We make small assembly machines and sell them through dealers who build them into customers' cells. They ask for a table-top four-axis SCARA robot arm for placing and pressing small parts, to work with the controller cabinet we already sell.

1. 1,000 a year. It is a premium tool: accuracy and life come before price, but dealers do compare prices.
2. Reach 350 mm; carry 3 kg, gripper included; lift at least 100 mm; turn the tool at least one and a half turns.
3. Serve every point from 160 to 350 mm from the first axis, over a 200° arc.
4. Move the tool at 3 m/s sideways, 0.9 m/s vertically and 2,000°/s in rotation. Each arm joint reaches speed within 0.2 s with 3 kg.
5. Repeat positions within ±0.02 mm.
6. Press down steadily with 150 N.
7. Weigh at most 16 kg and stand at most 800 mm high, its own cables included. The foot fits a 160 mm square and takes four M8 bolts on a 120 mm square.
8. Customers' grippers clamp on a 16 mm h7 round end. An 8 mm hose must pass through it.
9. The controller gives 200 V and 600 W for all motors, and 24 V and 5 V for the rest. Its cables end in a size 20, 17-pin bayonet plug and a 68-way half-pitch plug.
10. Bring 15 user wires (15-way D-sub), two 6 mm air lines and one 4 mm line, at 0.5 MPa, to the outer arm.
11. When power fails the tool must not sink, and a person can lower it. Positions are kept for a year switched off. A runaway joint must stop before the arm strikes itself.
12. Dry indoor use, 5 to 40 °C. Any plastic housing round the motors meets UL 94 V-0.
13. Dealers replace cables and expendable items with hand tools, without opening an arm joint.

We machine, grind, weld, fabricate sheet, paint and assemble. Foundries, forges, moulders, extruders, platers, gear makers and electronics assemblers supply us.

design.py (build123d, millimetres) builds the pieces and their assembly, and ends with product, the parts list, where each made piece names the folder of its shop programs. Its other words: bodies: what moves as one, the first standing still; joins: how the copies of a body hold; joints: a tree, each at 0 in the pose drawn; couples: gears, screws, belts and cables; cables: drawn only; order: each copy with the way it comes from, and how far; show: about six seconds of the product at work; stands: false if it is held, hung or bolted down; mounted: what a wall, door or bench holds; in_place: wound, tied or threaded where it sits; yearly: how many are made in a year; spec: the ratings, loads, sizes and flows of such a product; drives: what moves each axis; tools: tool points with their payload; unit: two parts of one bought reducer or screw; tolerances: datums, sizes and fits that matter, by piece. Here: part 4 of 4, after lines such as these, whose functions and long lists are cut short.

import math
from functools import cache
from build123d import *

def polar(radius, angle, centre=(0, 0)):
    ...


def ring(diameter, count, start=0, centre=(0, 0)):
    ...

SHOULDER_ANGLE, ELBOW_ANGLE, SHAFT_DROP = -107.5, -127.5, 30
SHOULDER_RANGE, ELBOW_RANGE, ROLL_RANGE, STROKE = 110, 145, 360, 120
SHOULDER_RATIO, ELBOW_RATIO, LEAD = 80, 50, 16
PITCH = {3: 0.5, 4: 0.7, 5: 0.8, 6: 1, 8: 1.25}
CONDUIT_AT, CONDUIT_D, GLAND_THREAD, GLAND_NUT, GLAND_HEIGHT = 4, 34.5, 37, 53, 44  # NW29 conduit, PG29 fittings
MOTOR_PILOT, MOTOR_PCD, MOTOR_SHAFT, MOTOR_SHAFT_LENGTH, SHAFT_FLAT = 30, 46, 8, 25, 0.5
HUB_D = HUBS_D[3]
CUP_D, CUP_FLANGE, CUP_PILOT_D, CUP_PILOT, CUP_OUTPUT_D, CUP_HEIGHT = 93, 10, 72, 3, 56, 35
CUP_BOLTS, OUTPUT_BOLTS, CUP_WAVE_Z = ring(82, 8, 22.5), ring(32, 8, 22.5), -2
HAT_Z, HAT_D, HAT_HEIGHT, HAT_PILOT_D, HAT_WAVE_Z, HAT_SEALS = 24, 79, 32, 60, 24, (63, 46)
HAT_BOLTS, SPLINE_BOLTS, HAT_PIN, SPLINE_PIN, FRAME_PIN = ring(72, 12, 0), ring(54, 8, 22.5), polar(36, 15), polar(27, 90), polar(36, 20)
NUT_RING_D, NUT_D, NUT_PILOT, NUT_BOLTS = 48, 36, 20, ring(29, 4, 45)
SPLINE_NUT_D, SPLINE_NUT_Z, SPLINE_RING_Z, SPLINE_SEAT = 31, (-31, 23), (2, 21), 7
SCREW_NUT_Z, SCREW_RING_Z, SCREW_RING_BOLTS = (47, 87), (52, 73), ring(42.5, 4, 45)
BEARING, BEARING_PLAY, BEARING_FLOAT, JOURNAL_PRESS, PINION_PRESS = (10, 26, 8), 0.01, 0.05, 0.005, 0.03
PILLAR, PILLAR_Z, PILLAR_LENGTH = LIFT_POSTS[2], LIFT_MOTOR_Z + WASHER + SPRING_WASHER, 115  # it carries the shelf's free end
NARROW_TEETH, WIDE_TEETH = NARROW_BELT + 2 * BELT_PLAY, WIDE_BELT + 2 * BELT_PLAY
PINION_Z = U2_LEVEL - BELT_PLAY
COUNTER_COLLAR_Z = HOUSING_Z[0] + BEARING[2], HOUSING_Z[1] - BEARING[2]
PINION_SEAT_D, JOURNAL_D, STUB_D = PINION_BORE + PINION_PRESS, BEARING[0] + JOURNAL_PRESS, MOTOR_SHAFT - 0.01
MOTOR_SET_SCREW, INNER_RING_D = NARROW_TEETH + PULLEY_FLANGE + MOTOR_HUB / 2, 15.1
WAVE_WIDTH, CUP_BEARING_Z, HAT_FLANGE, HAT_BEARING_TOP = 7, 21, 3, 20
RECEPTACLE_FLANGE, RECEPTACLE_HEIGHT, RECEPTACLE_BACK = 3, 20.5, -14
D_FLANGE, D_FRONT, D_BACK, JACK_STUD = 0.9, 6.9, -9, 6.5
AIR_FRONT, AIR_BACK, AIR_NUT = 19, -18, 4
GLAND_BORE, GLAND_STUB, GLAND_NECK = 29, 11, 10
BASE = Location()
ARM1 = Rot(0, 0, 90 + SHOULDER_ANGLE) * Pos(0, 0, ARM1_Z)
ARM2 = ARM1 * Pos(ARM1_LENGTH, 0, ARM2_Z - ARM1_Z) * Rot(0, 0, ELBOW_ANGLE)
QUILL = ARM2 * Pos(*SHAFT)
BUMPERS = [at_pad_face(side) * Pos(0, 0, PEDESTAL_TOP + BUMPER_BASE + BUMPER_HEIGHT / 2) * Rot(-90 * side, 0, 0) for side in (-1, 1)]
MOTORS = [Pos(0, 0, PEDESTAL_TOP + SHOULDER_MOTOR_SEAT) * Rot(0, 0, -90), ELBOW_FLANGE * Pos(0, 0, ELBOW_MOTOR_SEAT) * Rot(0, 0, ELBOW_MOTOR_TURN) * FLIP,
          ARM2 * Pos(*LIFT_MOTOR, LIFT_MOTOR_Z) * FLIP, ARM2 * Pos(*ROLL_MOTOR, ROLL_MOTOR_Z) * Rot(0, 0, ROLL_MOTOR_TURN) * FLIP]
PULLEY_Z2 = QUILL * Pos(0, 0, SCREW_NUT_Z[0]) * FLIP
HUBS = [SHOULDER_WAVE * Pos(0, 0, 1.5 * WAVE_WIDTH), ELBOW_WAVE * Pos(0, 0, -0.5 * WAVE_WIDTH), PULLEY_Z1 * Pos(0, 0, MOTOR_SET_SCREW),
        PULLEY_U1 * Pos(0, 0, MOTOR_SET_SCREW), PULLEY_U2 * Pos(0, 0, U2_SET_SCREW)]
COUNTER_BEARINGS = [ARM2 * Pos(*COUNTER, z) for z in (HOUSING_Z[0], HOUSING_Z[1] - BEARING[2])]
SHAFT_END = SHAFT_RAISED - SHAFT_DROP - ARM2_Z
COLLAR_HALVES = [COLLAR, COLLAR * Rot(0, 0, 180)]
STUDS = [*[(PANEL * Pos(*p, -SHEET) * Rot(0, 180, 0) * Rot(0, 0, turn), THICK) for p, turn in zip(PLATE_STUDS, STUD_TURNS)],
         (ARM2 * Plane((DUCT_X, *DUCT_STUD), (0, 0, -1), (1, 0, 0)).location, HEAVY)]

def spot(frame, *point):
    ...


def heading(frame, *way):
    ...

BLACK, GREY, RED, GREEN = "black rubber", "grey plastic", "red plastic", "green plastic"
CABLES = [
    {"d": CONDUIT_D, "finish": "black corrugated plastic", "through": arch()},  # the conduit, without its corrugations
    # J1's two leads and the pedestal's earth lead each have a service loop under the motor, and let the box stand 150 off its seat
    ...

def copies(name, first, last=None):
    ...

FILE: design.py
def one(*names):
    return [f"{name}-1" for name in names]


def made(folder, material, finish, **more):
    return {"folder": folder, "material": material, "finish": finish, **more}


def part(name, finish, grams, *threads, material="steel"):
    return {"bought": name, "finish": finish, "material": material, "grams": grams, **({"threads": [t for group in threads for t in group]} if threads else {})}


def threads(points, d, z0, z1, pitch=None, male=False):
    return [{"male": male, "d": d, "pitch": pitch or PITCH[d], "from": [*p, z0], "to": [*p, z1]} for p in points]


def hub_threads(z):
    return [{"male": False, "d": 3, "pitch": PITCH[3], "from": [*polar(HUB_D / 2, turn), z], "to": [*polar(MOTOR_SHAFT / 2, turn), z]} for turn in (0, 90)]


def screws(standard, finish, *names):
    return {name: {"bought": standard, "finish": finish} for name in names}


def motor_parts(k):
    return [f"Motor housing-{k}", f"Motor stator-{k}", f"Encoder-{k}", *copies("Motor bearing", 2 * k - 1, 2 * k)]


def put(names, way=(0, 0, 1), travel=30, frame=BASE):
    return {"put": [names] if isinstance(names, str) else names, "from": heading(frame, *way), "travel": travel}


def group(name, first, *steps):
    return {"group": name, "steps": [{"put": first}, *steps]}


def set_screws(hub, names=None):
    return [put(name, (*polar(1, 90 * k), 0), 8, HUBS[hub]) for k, name in enumerate(names or copies("Set screw", 2 * hub + 1, 2 * hub + 2))]


def earthing(k):
    """Terminal, spring washer and nut go on the k-th stud."""
    return [put(name, travel=12, frame=STUDS[k - 1][0]) for name in (f"Earth terminal-{k + 1}", f"Earth washer-{k + 1}", f"Earth nut-{k}")]


def hinge(name, on, moves, frame, limit=None, pose=0):
    return {"name": name, "type": "hinge", "on": on, "moves": moves, "at": spot(frame, 0, 0, 0), "axis": [0, 0, 1], **({"range": [-limit - pose, limit - pose]} if limit else {})}


MOTOR = "AC servo motor 200 V 150 W, 0.48 N m, 40 square, with shaft seal and absolute encoder (J3: with 24 V 7 W spring-applied brake)"
CUP_GEAR, HAT_GEAR = "strain wave reducer, size 20 cup unit, 80:1, crossed roller bearing", "strain wave reducer, size 17 hat unit, 50:1, crossed roller bearing"
BALL_SCREW = "ball screw spline 16 x 16, hollow, 320 long, ends machined to order, with two rotary nuts"
RECEPTACLE_UNIT, D_SUB, HALF_PITCH = "bayonet box receptacle, size 20, 17 pins, 500 V 13 A", "D-sub socket, 15 ways", "half-pitch D socket, 68 ways"
UNION_6, UNION_4 = "push-in bulkhead union for 6 mm tube", "push-in bulkhead union for 4 mm tube"
CAST, ALLOY, STEEL = "aluminium A356", "aluminium 6061-T6", "steel DC01"
PAINT, BLACKENED, ZINC, BLACK_PLASTIC = "#1c1e21 paint", "blackened steel", "zinc steel", "#1c1e21 plastic"
BELOW, OUT, IN = (0, 0, -1), (0, -1, 0), (0, 1, 0)
ORIGIN = [(0, 0)]

product = {
    "name": "Four-axis SCARA robot, 350 mm reach",
    "yearly": 1000,
    "pieces": {
        "Pedestal": made("pedestal", CAST, PAINT, inside="aluminium"),
        "Shoulder flange": made("shoulder_flange", ALLOY, "aluminium"),
        "Shoulder bumper core": made("shoulder_bumper_core", "steel C45", BLACKENED),
        "Shoulder bumper plate": made("shoulder_bumper_plate", "mild steel S235", BLACKENED),
        "Connector box": made("connector_box", STEEL, PAINT),
        "Connector plate": made("connector_plate", STEEL, ZINC),
        "Tower": made("tower", STEEL, PAINT),
        "Tower top": made("tower_top", STEEL, PAINT),
        "Tower end": made("tower_end", STEEL, PAINT),
        "Tower lid": made("tower_lid", STEEL, PAINT),
        "Battery cover": made("battery_cover", STEEL, PAINT),
        "Window": made("window", "acrylic", "clear"),
        "Relay board": made("relay_board", "FR4", "green plastic"),
        "Arm 1": made("arm1", CAST, PAINT),
        "Shoulder cap": made("shoulder_cap", STEEL, PAINT),
        "Elbow flange": made("elbow_flange", ALLOY, "aluminium"),
        "Arm 2 frame": made("arm2_frame", CAST, PAINT),
        "Stop block": made("stop_block", "steel C45", BLACKENED),
        "Elbow bumper core": made("elbow_bumper_core", "steel C45", BLACKENED),
        "Spline plate": made("spline_plate", ALLOY, "aluminium"),
        "Stop collar": made("stop_collar", "steel C45", BLACKENED),
        "Countershaft housing": made("countershaft_housing", ALLOY, "aluminium"),
        "Countershaft": made("countershaft", "steel C45", "steel"),
        "Pulley Z2": made("pulley_z2", ALLOY, "aluminium"),
        "Large pulley U2": made("large_pulley_u2", ALLOY, "aluminium"),
        "Pulley U3": made("pulley_u3", ALLOY, "aluminium"),
        "Lift motor plate": made("lift_motor_plate", "mild steel S235", ZINC),
        "Roll motor plate": made("roll_motor_plate", "mild steel S235", ZINC),
        "Duct plate": made("duct_plate", STEEL, PAINT),
        "Top cover": made("top_cover", "ABS V0", BLACK_PLASTIC),
        "Bottom cover": made("bottom_cover", "ABS V0", BLACK_PLASTIC),
        "Shaft cover": made("shaft_cover", ALLOY, PAINT),
        "Motor housing": part(MOTOR, "black paint", 100, material="aluminium"),
        "Motor stator": part(MOTOR, "copper", 230),
        "Motor bearing": part(MOTOR, "steel", 8),
        "Motor rotor": part(MOTOR, "steel", 120),
        "Lift rotor": part(MOTOR, "steel", 145),
        "Lift brake": part(MOTOR, BLACKENED, 260),
        "Encoder": part(MOTOR, "black plastic", 50, material="PBT-GF30"),
        "Motor plug": part("keyed power plug, 4 ways, 250 V 7 A", "white plastic", 3, material="PA6"),
        "Encoder plug": part("keyed encoder plug, 8 ways, 50 V 1 A", "black plastic", 3, material="PA6"),
        "Brake plug": part("keyed brake plug, 2 ways, 50 V 3 A", "red plastic", 2, material="PA6"),
        "Harness power socket": part("keyed in-line socket, 12 ways, 600 V 8 A, on a self-adhesive mount", "white plastic", 7, material="PA6"),
        "Harness power plug": part("keyed in-line plug, 12 ways, 600 V 8 A", "white plastic", 4, material="PA6"),
        "Harness user socket": part("keyed in-line socket, 16 ways, 50 V 2 A, on a self-adhesive mount", "black plastic", 6, material="PA6"),
        "Harness user plug": part("keyed in-line plug, 16 ways, 50 V 2 A", "black plastic", 3, material="PA6"),
        "Shoulder circular spline": part(CUP_GEAR, "steel", 500),
        "Shoulder output bearing": part(CUP_GEAR, "steel", 150),
        "Shoulder flexspline": part(CUP_GEAR, "steel", 240, threads(OUTPUT_BOLTS, 6, CUP_HEIGHT, CUP_HEIGHT - 11)),
        "Shoulder wave generator": part(CUP_GEAR, "steel", 90, hub_threads(1.5 * WAVE_WIDTH)),
        "Elbow circular spline": part(HAT_GEAR, "steel", 230, threads(SPLINE_BOLTS, 3, HAT_HEIGHT, HAT_HEIGHT - 7)),
        "Elbow output bearing": part(HAT_GEAR, "steel", 280, threads(HAT_BOLTS, 3, HAT_FLANGE, HAT_FLANGE + 7)),
        "Elbow flexspline": part(HAT_GEAR, "steel", 70),
        "Elbow wave generator": part(HAT_GEAR, "steel", 65, hub_threads(-0.5 * WAVE_WIDTH)),
        "Shaft": part(BALL_SCREW, "steel", 255),
        "Spline nut": part(BALL_SCREW, "steel", 240, threads(NUT_BOLTS, 3, SPLINE_NUT_Z[1], SPLINE_NUT_Z[1] - 8)),
        "Spline nut bearing": part(BALL_SCREW, "steel", 140),
        "Screw nut": part(BALL_SCREW, "steel", 220, threads(NUT_BOLTS, 3, SCREW_NUT_Z[0], SCREW_NUT_Z[0] + 8)),
        "Screw nut bearing": part(BALL_SCREW, "steel", 130, threads(SCREW_RING_BOLTS, 3, SCREW_RING_Z[1], SCREW_RING_Z[1] - 8)),
        "Bearing outer ring": {"bought": "BEARING 6000"},
        "Bearing inner ring": {"bought": "BEARING 6000"},
        "Countershaft clip": {"bought": "DIN6799 7"},
        "Pulley Z1": part("timing pulley 3GT, 35 teeth, for a 9 belt, flanged, bore 8", "aluminium", 27, hub_threads(MOTOR_SET_SCREW), material="aluminium"),
        "Pulley U1": part("timing pulley 3GT, 18 teeth, for a 9 belt, flanged, bore 8", "aluminium", 8, hub_threads(MOTOR_SET_SCREW), material="aluminium"),
        "Small pulley U2": part("timing pulley 3GT, 18 teeth, for a 20 belt, flanged, steel, bore 9 H7", "steel", 25),
        "Belt Z": part("toothed belt 273-3GT-9", BLACK, 6, material="rubber"),
        "Belt U1": part("toothed belt 228-3GT-9", BLACK, 5, material="rubber"),
        "Belt U2": part("toothed belt 264-3GT-20", BLACK, 13, material="rubber"),
        "Shoulder O-ring": {"bought": "ORING 60x2", "material": "rubber NBR"},
        "Elbow lower O-ring": {"bought": "ORING 63x1", "material": "rubber NBR"},
        "Elbow upper O-ring": {"bought": "ORING 46x1", "material": "rubber NBR"},
        "Motor O-ring": {"bought": "ORING 30x1", "material": "rubber NBR"},
        "Shoulder bumper": part("urethane pad 18 x 10.5 x 18, 95 Shore A", BLACK, 4.1, material="TPU"),
        "Elbow bumper": part("urethane pad 16 x 11 x 12, 95 Shore A", BLACK, 2.5, material="TPU"),
        "Lift buffer": part("urethane buffer ring 28 x 15.5 x 12, 90 Shore A", BLACK, 6, material="TPU"),
        "Power receptacle": part(RECEPTACLE_UNIT, "#55583f paint", 35, threads(ring(29.4 * math.sqrt(2), 4, 45), 3, 0, -RECEPTACLE_FLANGE), material="aluminium"),
        "Receptacle insert": part(RECEPTACLE_UNIT, "#d8d5cc plastic", 30, material="PBT-GF30"),
        "User connector": part(D_SUB, "nickel", 5),
        "User insert": part(D_SUB, "black plastic", 5, material="PBT-GF30"),
        "Signal connector": part(HALF_PITCH, "nickel", 4.5),
        "Signal insert": part(HALF_PITCH, "black plastic", 7, material="PBT-GF30"),
        "Jack post": part("hexagon jack post M3", "nickel", 1, threads(ORIGIN, 3, 0, -JACK_STUD, male=True), material="brass"),
        "Air union 6": part(UNION_6, "nickel", 25, threads(ORIGIN, 14, 0, 7, 1, True), material="brass"),
        "Blue release ring": part(UNION_6, "#1690e0 plastic", 0.5, material="acetal (POM)"),
        "Black release ring": part(UNION_6, "black plastic", 0.5, material="acetal (POM)"),
        "Air union 4": part(UNION_4, "nickel", 18, threads(ORIGIN, 12, 0, 7, 1, True), material="brass"),
        "Small release ring": part(UNION_4, "black plastic", 0.4, material="acetal (POM)"),
        "Union nut 14": part("knurled ring nut M14 x 1", BLACKENED, 5, threads(ORIGIN, 14, 0, AIR_NUT, 1)),
        "Union nut 12": part("knurled ring nut M12 x 1", BLACKENED, 4, threads(ORIGIN, 12, 0, AIR_NUT, 1)),
        "Blanking plug": part("blind grommet for a 14.5 hole", BLACK, 2, material="rubber"),
        "Grommet": part("grommet for a 4 hole, bore 2", BLACK, 0.05, material="rubber"),
        "Conduit fitting": part("conduit fitting NW29, PG29, swivelling", BLACK_PLASTIC, 50, threads(ORIGIN, GLAND_THREAD, 0, -GLAND_STUB, 1.59, True), material="PA6"),
        "Conduit lock nut": part("lock nut PG29", "nickel", 16, threads(ORIGIN, GLAND_THREAD, 0, 5, 1.59), material="brass"),
        "Ferrite core": part("ferrite ring 42 x 29 x 13", "dark grey plastic", 45, material="ferrite"),
        "Battery": part("lithium backup battery pack 3.6 V 2.4 Ah, primary, with keyed socket", "black plastic", 30, material="PVC"),
        "Battery plug": part("keyed plug, 2 ways, 50 V 2 A", "black plastic", 0.5, material="PA6"),
        "Battery pad": part("foam pad 3 thick, self-adhesive", "light grey foam", 0.3, material="foam"),
        "Cover gasket": part("closed-cell foam strip 5 x 3, self-adhesive", "black foam", 0.8, material="foam"),
        "Cable bush": part("slit multi-hole cable bush for a PG29 fitting, 14 ways", BLACK, 14, material="rubber NBR"),
        "Ferrite clip": part("cable clip for 42, self-adhesive", BLACK_PLASTIC, 4, material="PA6"),
        "Pillar": part("hexagon spacer M4 x 115, male and female", ZINC, 38, threads(ORIGIN, 4, 0, -12, male=True), threads(ORIGIN, 4, PILLAR_LENGTH, PILLAR_LENGTH - 10)),
        "Weld nut": part("square weld nut M4, DIN 928", "steel", 1, threads(ORIGIN, 4, 0, 3.5)),
        "Brake release button": part("push button 24 V 1 A, M8 panel mount", "red plastic", 5, threads(ORIGIN, 8, 0, -10, 0.75, True), material="PA6"),
        "Lamp": part("LED lamp 24 V 0.5 W, M8 panel mount", "orange plastic", 4, threads(ORIGIN, 8, 0, -10, 0.75, True), material="PC"),
        "Panel nut": part("panel nut M8 x 0.75", "nickel", 1, threads(ORIGIN, 8, 0, 3, 0.75), material="brass"),
        "Earth terminal": part("ring terminal M4, 1.5 mm2", "brass", 1, material="copper"),
        "Lower tape": part("hook-and-loop tape 22 wide, self-adhesive", "#2b2c2e felt", 1, material="felt"),
        "Upper tape": part("hook-and-loop tape 18 wide, self-adhesive", "#2b2c2e felt", 1, material="felt"),
        "Flange pin": {"bought": "ISO2338 4x16"},
        "Shoulder stop pin": {"bought": "ISO2338 6x16"},
        "Dowel": {"bought": "ISO2338 4x10"},
        "Gear dowel": {"bought": "ISO2338 3x8"},
        "Standoff": {"bought": "STANDOFF M3x12"},
        "Clinch nut": {"bought": "CLINCH M3"},
        "Earth stud": {"bought": "STUD M4x8"},
        # set screws, motor screws, pulley screws, the collar screws and the stop bolts go in with thread locker
        **screws("ISO4026 M3x4", BLACKENED, "Set screw"),
        **screws("ISO4026 M4x6", BLACKENED, "Countershaft set screw"),
        **screws("ISO4762 M3x8", BLACKENED, "Bottom cover screw"),
        **screws("ISO4762 M3x10", BLACKENED, "Collar screw", "Nut bearing screw"),
        **screws("ISO4762 M3x12", BLACKENED, "Pulley screw"),
        **screws("ISO4762 M3x16", BLACKENED, "Elbow output screw", "Elbow gear screw", "Lift pulley screw"),
        **screws("ISO4762 M4x8", BLACKENED, "Top cover screw"),
        **screws("ISO4762 M4x10", BLACKENED, "Motor screw", "Spline screw"),
        **screws("ISO4762 M4x12", BLACKENED, "Tension screw", "Spline plate screw", "Shaft cover screw"),
        **screws("ISO4762 M4x20", BLACKENED, "Block screw"),
        **screws("ISO4762 M4x18", BLACKENED, "Frame screw"),
        **screws("ISO4762 M5x16", BLACKENED, "Duct screw", "Housing screw"),
        **screws("ISO4762 M5x20", BLACKENED, "Shoulder flange screw", "Shoulder gear screw"),
        **screws("ISO4762 M6x16", BLACKENED, "Output screw", "Elbow stop bolt"),
        **screws("ISO4762 M8x20", BLACKENED, "Shoulder stop bolt"),
        **screws("ISO4762 M8x30", BLACKENED, "Retaining bolt"),
        **screws("ISO7045 M3x6", ZINC, "Board screw", "Window screw"),
        **screws("ISO7045 M3x8", BLACKENED, "Receptacle screw", "Cap screw", "Battery screw", "Shelf screw"),
        **screws("ISO7045 M4x8", BLACKENED, "Lid screw", "Plate screw", "Pillar screw"),
        **screws("ISO7045 M4x10", BLACKENED, "Box screw"),
        **screws("ISO7045 M4x8", ZINC, "Earth screw"),
        **screws("ISO7089 M3", BLACKENED, "Small washer"),
        **screws("ISO7089 M4", BLACKENED, "Box washer", "Panel washer", "Tension washer"),
        **screws("DIN137 M4", BLACKENED, "Box spring washer"),
        **screws("ISO7089 M5", BLACKENED, "Housing washer", "Duct washer"),
        **screws("DIN137 M4", ZINC, "Spring washer", "Earth washer"),
        **screws("ISO4032 M3", ZINC, "Jack nut"),
        **screws("ISO4032 M4", ZINC, "Earth nut"),
    },
    "bodies": {
        "base": one("Pedestal"),
        "shoulder rotor": one("Motor rotor", "Shoulder wave generator") + copies("Set screw", 2),
        "arm 1": [*one("Arm 1", "Shoulder flexspline", "Shoulder cap", "Elbow bumper core", "Dowel", "Gear dowel", "Elbow lower O-ring", "Elbow flexspline", "Elbow output bearing"),
                  *copies("Output screw", 8), *copies("Cap screw", 3), *copies("Elbow output screw", 12), *copies("Elbow bumper", 2), *copies("Elbow stop bolt", 2)],
        "arm 2": [*one("Arm 2 frame", "Elbow flange", "Elbow circular spline", "Elbow upper O-ring", "Stop block", "Spline nut bearing", "Screw nut bearing", "Spline plate",
                       "Countershaft housing", "Pillar", "Pillar screw", "Belt Z", "Belt U1", "Belt U2", "Lift motor plate", "Roll motor plate", "Lift brake", "Housing washer", "Housing screw", "Duct plate",
                       "Brake release button", "Lamp", "Top cover", "Shaft cover", "Brake plug", "Bottom cover", "Lower tape", "Upper tape"),
                  *motor_parts(2), *motor_parts(3), *motor_parts(4), *copies("Motor screw", 3, 8), *copies("Motor plug", 2, 4), *copies("Encoder plug", 2, 4),
                  *copies("Elbow gear screw", 8), *copies("Frame screw", 6), *copies("Block screw", 2), *copies("Spline screw", 4), *copies("Spline plate screw", 3),
                  *copies("Nut bearing screw", 4), *copies("Bearing outer ring", 2), *copies("Tension washer", 8), *copies("Tension screw", 7), *copies("Duct screw", 3),
                  *copies("Spring washer", 6), *copies("Dowel", 2, 4), "Gear dowel-2", *copies("Duct washer", 3), *copies("Jack nut", 3, 4), "Motor O-ring-2", "Cable bush-2",
                  "Earth stud-4", "Earth terminal-5", "Earth washer-5", "Earth nut-4", "Cover gasket-1", *copies("Shelf screw", 2),
                  *copies("Panel nut", 2), *copies("Top cover screw", 4), *copies("Shaft cover screw", 4), *copies("Bottom cover screw", 3), *copies("Jack post", 3, 4),
                  *copies("Air union 6", 3, 4), *copies("Union nut 14", 3, 4), "Blue release ring-2", "Black release ring-2", "Air union 4-2", "Small release ring-2",
                  "Union nut 12-2", "User connector-2", "User insert-2", "Conduit fitting-2", "Conduit lock nut-2"],
        "elbow rotor": ["Motor rotor-2", "Elbow wave generator-1", *copies("Set screw", 3, 4)],
        "spline nut": one("Spline nut", "Pulley U3") + copies("Pulley screw", 4),
        "shaft": one("Shaft") + copies("Stop collar", 2) + copies("Collar screw", 2) + copies("Lift buffer", 2),
        "screw nut": one("Screw nut", "Pulley Z2") + copies("Lift pulley screw", 4),
        "lift rotor": one("Lift rotor", "Pulley Z1") + copies("Set screw", 5, 6),
        "countershaft": one("Countershaft", "Countershaft clip", "Small pulley U2", "Large pulley U2") + copies("Bearing inner ring", 2) + copies("Countershaft set screw", 2),
        "roll rotor": ["Motor rotor-3", "Pulley U1-1", *copies("Set screw", 7, 8)],
    },
    "joins": [
        *[[pin, "Pedestal-1", "press"] for pin in one("Flange pin") + copies("Shoulder stop pin", 2)],
        *[[pin, seat, "press"] for pin, seat in zip(copies("Dowel", 4) + copies("Gear dowel", 2), one("Arm 1", "Elbow flange", "Stop block", "Stop block", "Arm 1", "Elbow flange"))],
        # TIG welds, ground flush before painting
        *[[a, b, "weld"] for a, b in (one("Tower", "Connector box"), one("Tower top", "Tower"), one("Tower end", "Tower"))],
        # projection welds
        *[[nut, sheet, "weld"] for nut, sheet in zip(copies("Weld nut", 8), 2 * one("Tower end", "Tower top") + 4 * one("Connector plate"))],
        *[[clinch, "Connector plate-1", "press"] for clinch in copies("Standoff", 4) + copies("Clinch nut", 2) + copies("Earth stud", 3)],
        ["Earth stud-4", "Duct plate-1", "press"],
        *[[rubber, "Connector box-1", "snap"] for rubber in one("Blanking plug") + copies("Grommet", 2)],
        *[[bush, fitting, "snap"] for bush, fitting in zip(copies("Cable bush", 2), copies("Conduit fitting", 2))],
        *[[lead, holder, "press"] for lead, holder in zip(copies("Motor plug", 4) + copies("Encoder plug", 4) + one("Brake plug", "Harness power plug", "Harness user plug"),
                                                          copies("Motor housing", 4) + copies("Encoder", 4) + one("Lift brake", "Harness power socket", "Harness user socket"))],
        ["Battery plug-1", "Battery-1", "press"],
        ["Ferrite core-1", "Ferrite clip-1", "clamp"],
        *[[mount, "Tower-1", "glue"] for mount in one("Ferrite clip", "Harness power socket", "Harness user socket")],
        ["Battery pad-1", "Connector box-1", "glue"],
        ["Cover gasket-1", "Duct plate-1", "glue"],
        *[[f"Shoulder bumper-{k}", steel, "glue"] for k in (1, 2) for steel in ("Shoulder bumper core-1", f"Shoulder bumper plate-{k}")],
        *[[pad, "Elbow bumper core-1", "glue"] for pad in copies("Elbow bumper", 2)],
        *[[buffer, "Shaft-1", "press"] for buffer in copies("Lift buffer", 2)],
        *[[inner, "Countershaft-1", "press"] for inner in copies("Bearing inner ring", 2)],
        ["Small pulley U2-1", "Countershaft-1", "press"],
        *[[half, "Shaft-1", "clamp"] for half in copies("Stop collar", 2)],
        ["Lower tape-1", "Arm 2 frame-1", "glue"],
        ["Upper tape-1", "Top cover-1", "glue"],
    ],
    "joints": [
        hinge("shoulder", "base", "arm 1", ARM1, SHOULDER_RANGE, SHOULDER_ANGLE),
        hinge("elbow", "arm 1", "arm 2", ARM2, ELBOW_RANGE, ELBOW_ANGLE),
        hinge("roll", "arm 2", "spline nut", QUILL, ROLL_RANGE),
        {"name": "lift", "type": "slide", "on": "spline nut", "moves": "shaft", "at": spot(QUILL, 0, 0, 0), "axis": [0, 0, 1], "range": [SHAFT_DROP - STROKE, SHAFT_DROP]},
        hinge("shoulder rotor", "base", "shoulder rotor", MOTORS[0]),
        hinge("elbow rotor", "arm 2", "elbow rotor", MOTORS[1]),
        hinge("screw nut", "arm 2", "screw nut", PULLEY_Z2),
        hinge("lift rotor", "arm 2", "lift rotor", MOTORS[2]),
        hinge("countershaft", "arm 2", "countershaft", COUNTER_BEARINGS[1]),
        hinge("roll rotor", "arm 2", "roll rotor", MOTORS[3]),
    ],
    "couples": [
        {"follows": "shoulder rotor", "drive": "shoulder", "ratio": -SHOULDER_RATIO, "between": one("Shoulder wave generator", "Shoulder flexspline"), "unit": True},
        {"follows": "elbow rotor", "drive": "elbow", "ratio": ELBOW_RATIO, "between": one("Elbow wave generator", "Elbow flexspline"), "unit": True},
        {"follows": "screw nut", "drive": "lift", "ratio": -360 / LEAD, "between": one("Screw nut", "Shaft"), "unit": True},
        {"follows": "lift rotor", "drive": "screw nut", "between": one("Pulley Z1", "Pulley Z2"), "belt": "Belt Z-1"},
        {"follows": "countershaft", "drive": "roll", "between": one("Small pulley U2", "Pulley U3"), "belt": "Belt U2-1"},
        {"follows": "roll rotor", "drive": "countershaft", "between": one("Pulley U1", "Large pulley U2"), "belt": "Belt U1-1"},
    ],
    # 0.48 N m rated and 1.43 N m peak at each motor, less the gearing's losses, and within what each reducer or belt bears
    "drives": [
        {"joint": "shoulder", "by": ["Motor stator-1", "Motor rotor-1"], "rated": 30, "peak": 74, "speed": 375},
        {"joint": "elbow", "by": ["Motor stator-2", "Motor rotor-2"], "rated": 16, "peak": 34, "speed": 600},
        {"joint": "lift", "by": ["Motor stator-3", "Lift rotor-1"], "rated": 150, "peak": 500, "speed": 1100, "brake": True, "with": "roll"},
        {"joint": "roll", "by": ["Motor stator-4", "Motor rotor-3"], "rated": 4.9, "peak": 12, "speed": 2600},
    ],
    "tools": [{"on": "Shaft-1", "at": spot(QUILL, 0, 0, SHAFT_END), "payload_kg": 3}],
    "cables": CABLES,
    "order": [
        {"put": one("Pedestal")},
        put(one("Flange pin") + copies("Shoulder stop pin", 2)),
        put("Earth terminal-1", BELOW, 40), put("Earth washer-1", BELOW, 40), put("Earth screw-1", BELOW, 40),
        group("shoulder drive", one("Shoulder flange"), put("Motor O-ring-1", BELOW),
              put(motor_parts(1) + one("Motor rotor"), BELOW, 40), put(copies("Motor screw", 2), BELOW, 80), put("Shoulder wave generator-1"), *set_screws(0)),
        put("@shoulder drive", travel=100), put(copies("Shoulder flange screw", 4)),
        # each gear's O-ring is greased and laid into the gear's own groove on the bench, in plain sight
        group("shoulder gear", one("Shoulder circular spline", "Shoulder output bearing", "Shoulder flexspline"), put("Shoulder O-ring-1", BELOW)),
        put("@shoulder gear", travel=40), put(copies("Shoulder gear screw", 8), travel=50),
        group("shoulder stop", one("Shoulder bumper core"),
              *[put(f"{name}-{k + 1}", BELOW, 20, pad) for name in ("Shoulder bumper", "Shoulder bumper plate") for k, pad in enumerate(BUMPERS)]),
        put("@shoulder stop", travel=60), put(copies("Shoulder stop bolt", 2) + one("Retaining bolt"), travel=60),

        group("inner arm", one("Arm 1"), put("Dowel-1", BELOW, 50), put("Gear dowel-1", travel=40)),
        put("@inner arm", travel=50), put(copies("Output screw", 8)), put("Shoulder cap-1"), put(copies("Cap screw", 3)),
        group("elbow stop", one("Elbow bumper core"), put("Elbow bumper-1", (0, -1, 0), 20, ARM1), put("Elbow bumper-2", (0, 1, 0), 20, ARM1)),
        put("@elbow stop"), put(copies("Elbow stop bolt", 2)),
        group("elbow gear", one("Elbow circular spline", "Elbow output bearing", "Elbow flexspline"), put("Elbow upper O-ring-1"), put("Elbow lower O-ring-1", BELOW)),
        group("elbow drive", one("Elbow flange"), put("Dowel-2"), put("Gear dowel-2", BELOW), put("Motor O-ring-2"),
              put(motor_parts(2) + ["Motor rotor-2"], travel=40), put(copies("Motor screw", 3, 4), travel=80), put("Elbow wave generator-1", BELOW), *set_screws(1),
              put("@elbow gear", BELOW, 40), put(copies("Elbow gear screw", 8), travel=100)),
        put("@elbow drive", travel=40), put(copies("Elbow output screw", 12), BELOW, 40),
        group("block", one("Stop block"), put(copies("Dowel", 3, 4))),
        group("frame", one("Arm 2 frame"), put("@block", BELOW), put(copies("Block screw", 2), BELOW)),
        put("@frame", travel=100), put(copies("Frame screw", 6), travel=100),
        put(["Motor plug-2", "Encoder plug-2"], (1, 0, 0), 6, MOTORS[1]),
        # the spline nut keeps its balls in a retainer, and goes in without the shaft
        put(one("Spline nut", "Spline nut bearing"), BELOW, 40), put(copies("Spline screw", 4), BELOW, 40),
        put("Pulley U3-1", travel=60), put(copies("Pulley screw", 4), travel=60),
        # each bearing is pressed by its inner ring, and slides in the housing
        # each belt is hung on its flanged pulley on the bench and comes down with it; the unit is then drawn back in its slots with a spring gauge
        group("countershaft", one("Countershaft"),
              put(one("Bearing outer ring", "Bearing inner ring"), BELOW, 40), put("Small pulley U2-1", BELOW), put("Countershaft housing-1", travel=50),
              put(["Bearing outer ring-2", "Bearing inner ring-2"]), put("Countershaft clip-1", (-1, 0, 0), 20, ARM2), {"put": one("Belt U2"), "in_place": "threaded"}),
        put("@countershaft", travel=80), put(copies("Tension washer", 7, 8) + one("Housing washer"), travel=60), put(copies("Tension screw", 6, 7) + one("Housing screw"), travel=70),
        group("lift drive", one("Lift motor plate"),
              put(motor_parts(3) + one("Lift rotor", "Lift brake"), travel=40), put(copies("Motor screw", 5, 6), travel=130), put("Pulley Z1-1", BELOW), *set_screws(2),
              {"put": one("Belt Z"), "in_place": "threaded"}),
        put("@lift drive", travel=70),
        group("upper nut", one("Screw nut", "Screw nut bearing"), put("Pulley Z2-1", BELOW), put(copies("Lift pulley screw", 4), BELOW)),
        group("ball screw", one("Shaft"), put("@upper nut", travel=200)),
        put("@ball screw", travel=200),
        put("Spline plate-1", travel=180), put(copies("Nut bearing screw", 4)), put(copies("Spline plate screw", 3), travel=40),
        put(copies("Tension washer", 3), travel=120), put(copies("Spring washer", 3), travel=120), put(copies("Tension screw", 2) + one("Pillar"), travel=130),
        put("Large pulley U2-1", travel=120), *set_screws(4, copies("Countershaft set screw", 2)),
        group("roll drive", one("Roll motor plate"),
              put(motor_parts(4) + ["Motor rotor-3"], travel=40), put(copies("Motor screw", 7, 8), travel=80), put("Pulley U1-1", BELOW), *set_screws(3),
              {"put": one("Belt U1"), "in_place": "threaded"}),
        put("@roll drive", travel=130),
        put(copies("Tension washer", 4, 6), travel=90), put(copies("Spring washer", 4, 6), travel=90), put(copies("Tension screw", 3, 5), travel=90),
        put("Lift buffer-1", travel=40),
        *[put(f"{name}-{k + 1}", (0, 1, 0), 25, half) for name in ("Stop collar", "Collar screw") for k, half in enumerate(COLLAR_HALVES)],
        put("Lift buffer-2"),
        put(["Motor plug-3", "Encoder plug-3", "Brake plug-1"], (1, 0, 0), 10, MOTORS[2]), put(["Motor plug-4", "Encoder plug-4"], (1, 0, 0), 10, MOTORS[3]),
        put("Shaft cover-1", travel=150), put(copies("Shaft cover screw", 4), travel=180),
        # the harness is made on the bench, on the duct plate, with all its plugs and both earth terminals; its free end goes through the top cover, and then into the tower
        group("duct", one("Duct plate"), put("Earth stud-4", BELOW, 12, STUDS[3][0]), *earthing(4), put("Cover gasket-1"),
              put(copies("Air union 6", 3, 4) + ["Air union 4-2", "Blue release ring-2", "Black release ring-2", "Small release ring-2"], BELOW),
              put(copies("Union nut 14", 3, 4) + ["Union nut 12-2"]), put(["User connector-2", "User insert-2"]), put(copies("Jack post", 3, 4)), put(copies("Jack nut", 3, 4), BELOW),
              put(one("Brake release button", "Lamp")), put(copies("Panel nut", 2), BELOW), put("Conduit fitting-2"), put("Conduit lock nut-2", BELOW), put("Cable bush-2", travel=60)),
        put("@duct", travel=130), put(copies("Duct washer", 3), travel=140), put(copies("Duct screw", 3), travel=140), put("Pillar screw-1"),
        put("Top cover-1", travel=220), put(copies("Top cover screw", 4), travel=130), put(copies("Shelf screw", 2)),
        put("Bottom cover-1", BELOW, 110), put(copies("Bottom cover screw", 3), BELOW, 40),
        put(one("Lower tape", "Upper tape"), (0, 1, 0), 20, ARM2),
        group("connector plate", one("Connector plate"), put(copies("Weld nut", 5, 8) + copies("Clinch nut", 2), IN),
              put(copies("Standoff", 4) + copies("Earth stud", 3), OUT), put(one("User connector", "User insert", "Signal connector", "Signal insert"), OUT),
              put(copies("Jack post", 2) + copies("Jack post", 5, 6), OUT), put(copies("Jack nut", 2) + copies("Jack nut", 5, 6), IN),
              put("Relay board-1", IN), put(copies("Board screw", 4), IN)),
        group("tower top", one("Tower top"), put(["Weld nut-2", "Weld nut-4"], BELOW, 15)),
        group("tower end", one("Tower end"), put(["Weld nut-1", "Weld nut-3"], IN, 15)),
        group("box", one("Connector box"),
              put("Tower-1", OUT, 70), put("@tower top"), put("@tower end", OUT, 40),
              put("@connector plate", IN, 70), put(copies("Panel washer", 5, 8), OUT), put(copies("Plate screw", 4), OUT),
              put("Window-1", OUT, 40), put(copies("Small washer", 5, 6), OUT), put(copies("Window screw", 2), OUT),
              put(one("Power receptacle", "Receptacle insert"), IN, 80), put(copies("Small washer", 4), OUT), put(copies("Receptacle screw", 4), OUT), *earthing(1),
              put(copies("Air union 6", 2) + one("Air union 4", "Blue release ring", "Black release ring", "Small release ring"), IN, 80),
              put(copies("Union nut 14", 2) + one("Union nut 12", "Blanking plug") + copies("Grommet", 2), OUT),
              put("Conduit fitting-1"), {"put": one("Conduit lock nut"), "path": [[0, 0, -20], [0, -60, 0]]}, put("Cable bush-1", travel=60),
              put("Ferrite clip-1", OUT, 60), {"put": one("Ferrite core"), "path": [[0, 0, 15], [0, -60, 0]]},
              put(one("Harness power socket", "Harness user socket"), OUT, 40), put(one("Harness power plug", "Harness user plug"), travel=10),
              # from here on the box stands 150 behind the pedestal, within its leads' reach
              *earthing(2), *earthing(3)),
        put(one("Motor plug", "Encoder plug"), OUT, 50),
        put("@box", OUT, 60),
        *[put(copies(name, first, first + 1), (side, 0, 0), 20) for name in ("Box washer", "Box spring washer", "Box screw") for side, first in ((-1, 1), (1, 3))],
        put("Battery pad-1", OUT), group("battery", one("Battery"), put("Battery plug-1", BELOW, 8)), put("@battery", OUT), put("Battery cover-1", OUT),
        put(copies("Small washer", 7, 8), OUT), put(copies("Battery screw", 2), OUT),
        put("Tower lid-1", OUT), put(copies("Panel washer", 4), OUT), put(copies("Lid screw", 4), OUT),
    ],
    "show": [
        {"move": {"shoulder": 55, "elbow": 70, "lift": SHAFT_DROP}, "seconds": 1},
        {"move": {"lift": -85}, "seconds": 0.5},
        {"move": {"lift": SHAFT_DROP}, "seconds": 0.5},
        {"move": {"shoulder": 140, "elbow": 190, "roll": 180}, "seconds": 1.4},
        {"move": {"lift": -85}, "seconds": 0.5},
        {"move": {"roll": -180}, "seconds": 0.6},
        {"move": {"lift": SHAFT_DROP}, "seconds": 0.5},
        {"move": {"shoulder": 0, "elbow": 0, "roll": 0, "lift": 0}, "seconds": 1.4},
    ],
    "stands": False,  # it is bolted to the table
    "mounted": one("Pedestal"),
    # the small pulley's seat, and both journals (10 k5)
    "tolerances": {"Countershaft": {"features": [{"at": [PINION_SEAT_D / 2, 0, PINION_Z + WIDE_TEETH / 2], "size": "h5"},
                                                 *[{"at": [JOURNAL_D / 2, 0, z + way * BEARING[2] / 2], "size": [-0.004, 0.002]} for z, way in zip(COUNTER_COLLAR_Z, (-1, 1))]]}},
    "spec": {"grams": 14000, "volts": 200, "watts": 600, "mates": [["Pedestal-1", "holes 120"]],
             "loads": [{"on": "Shaft-1", "newtons": 150, "way": [0, 0, 1], "at": spot(QUILL, 0, 0, SHAFT_END)}]},
}
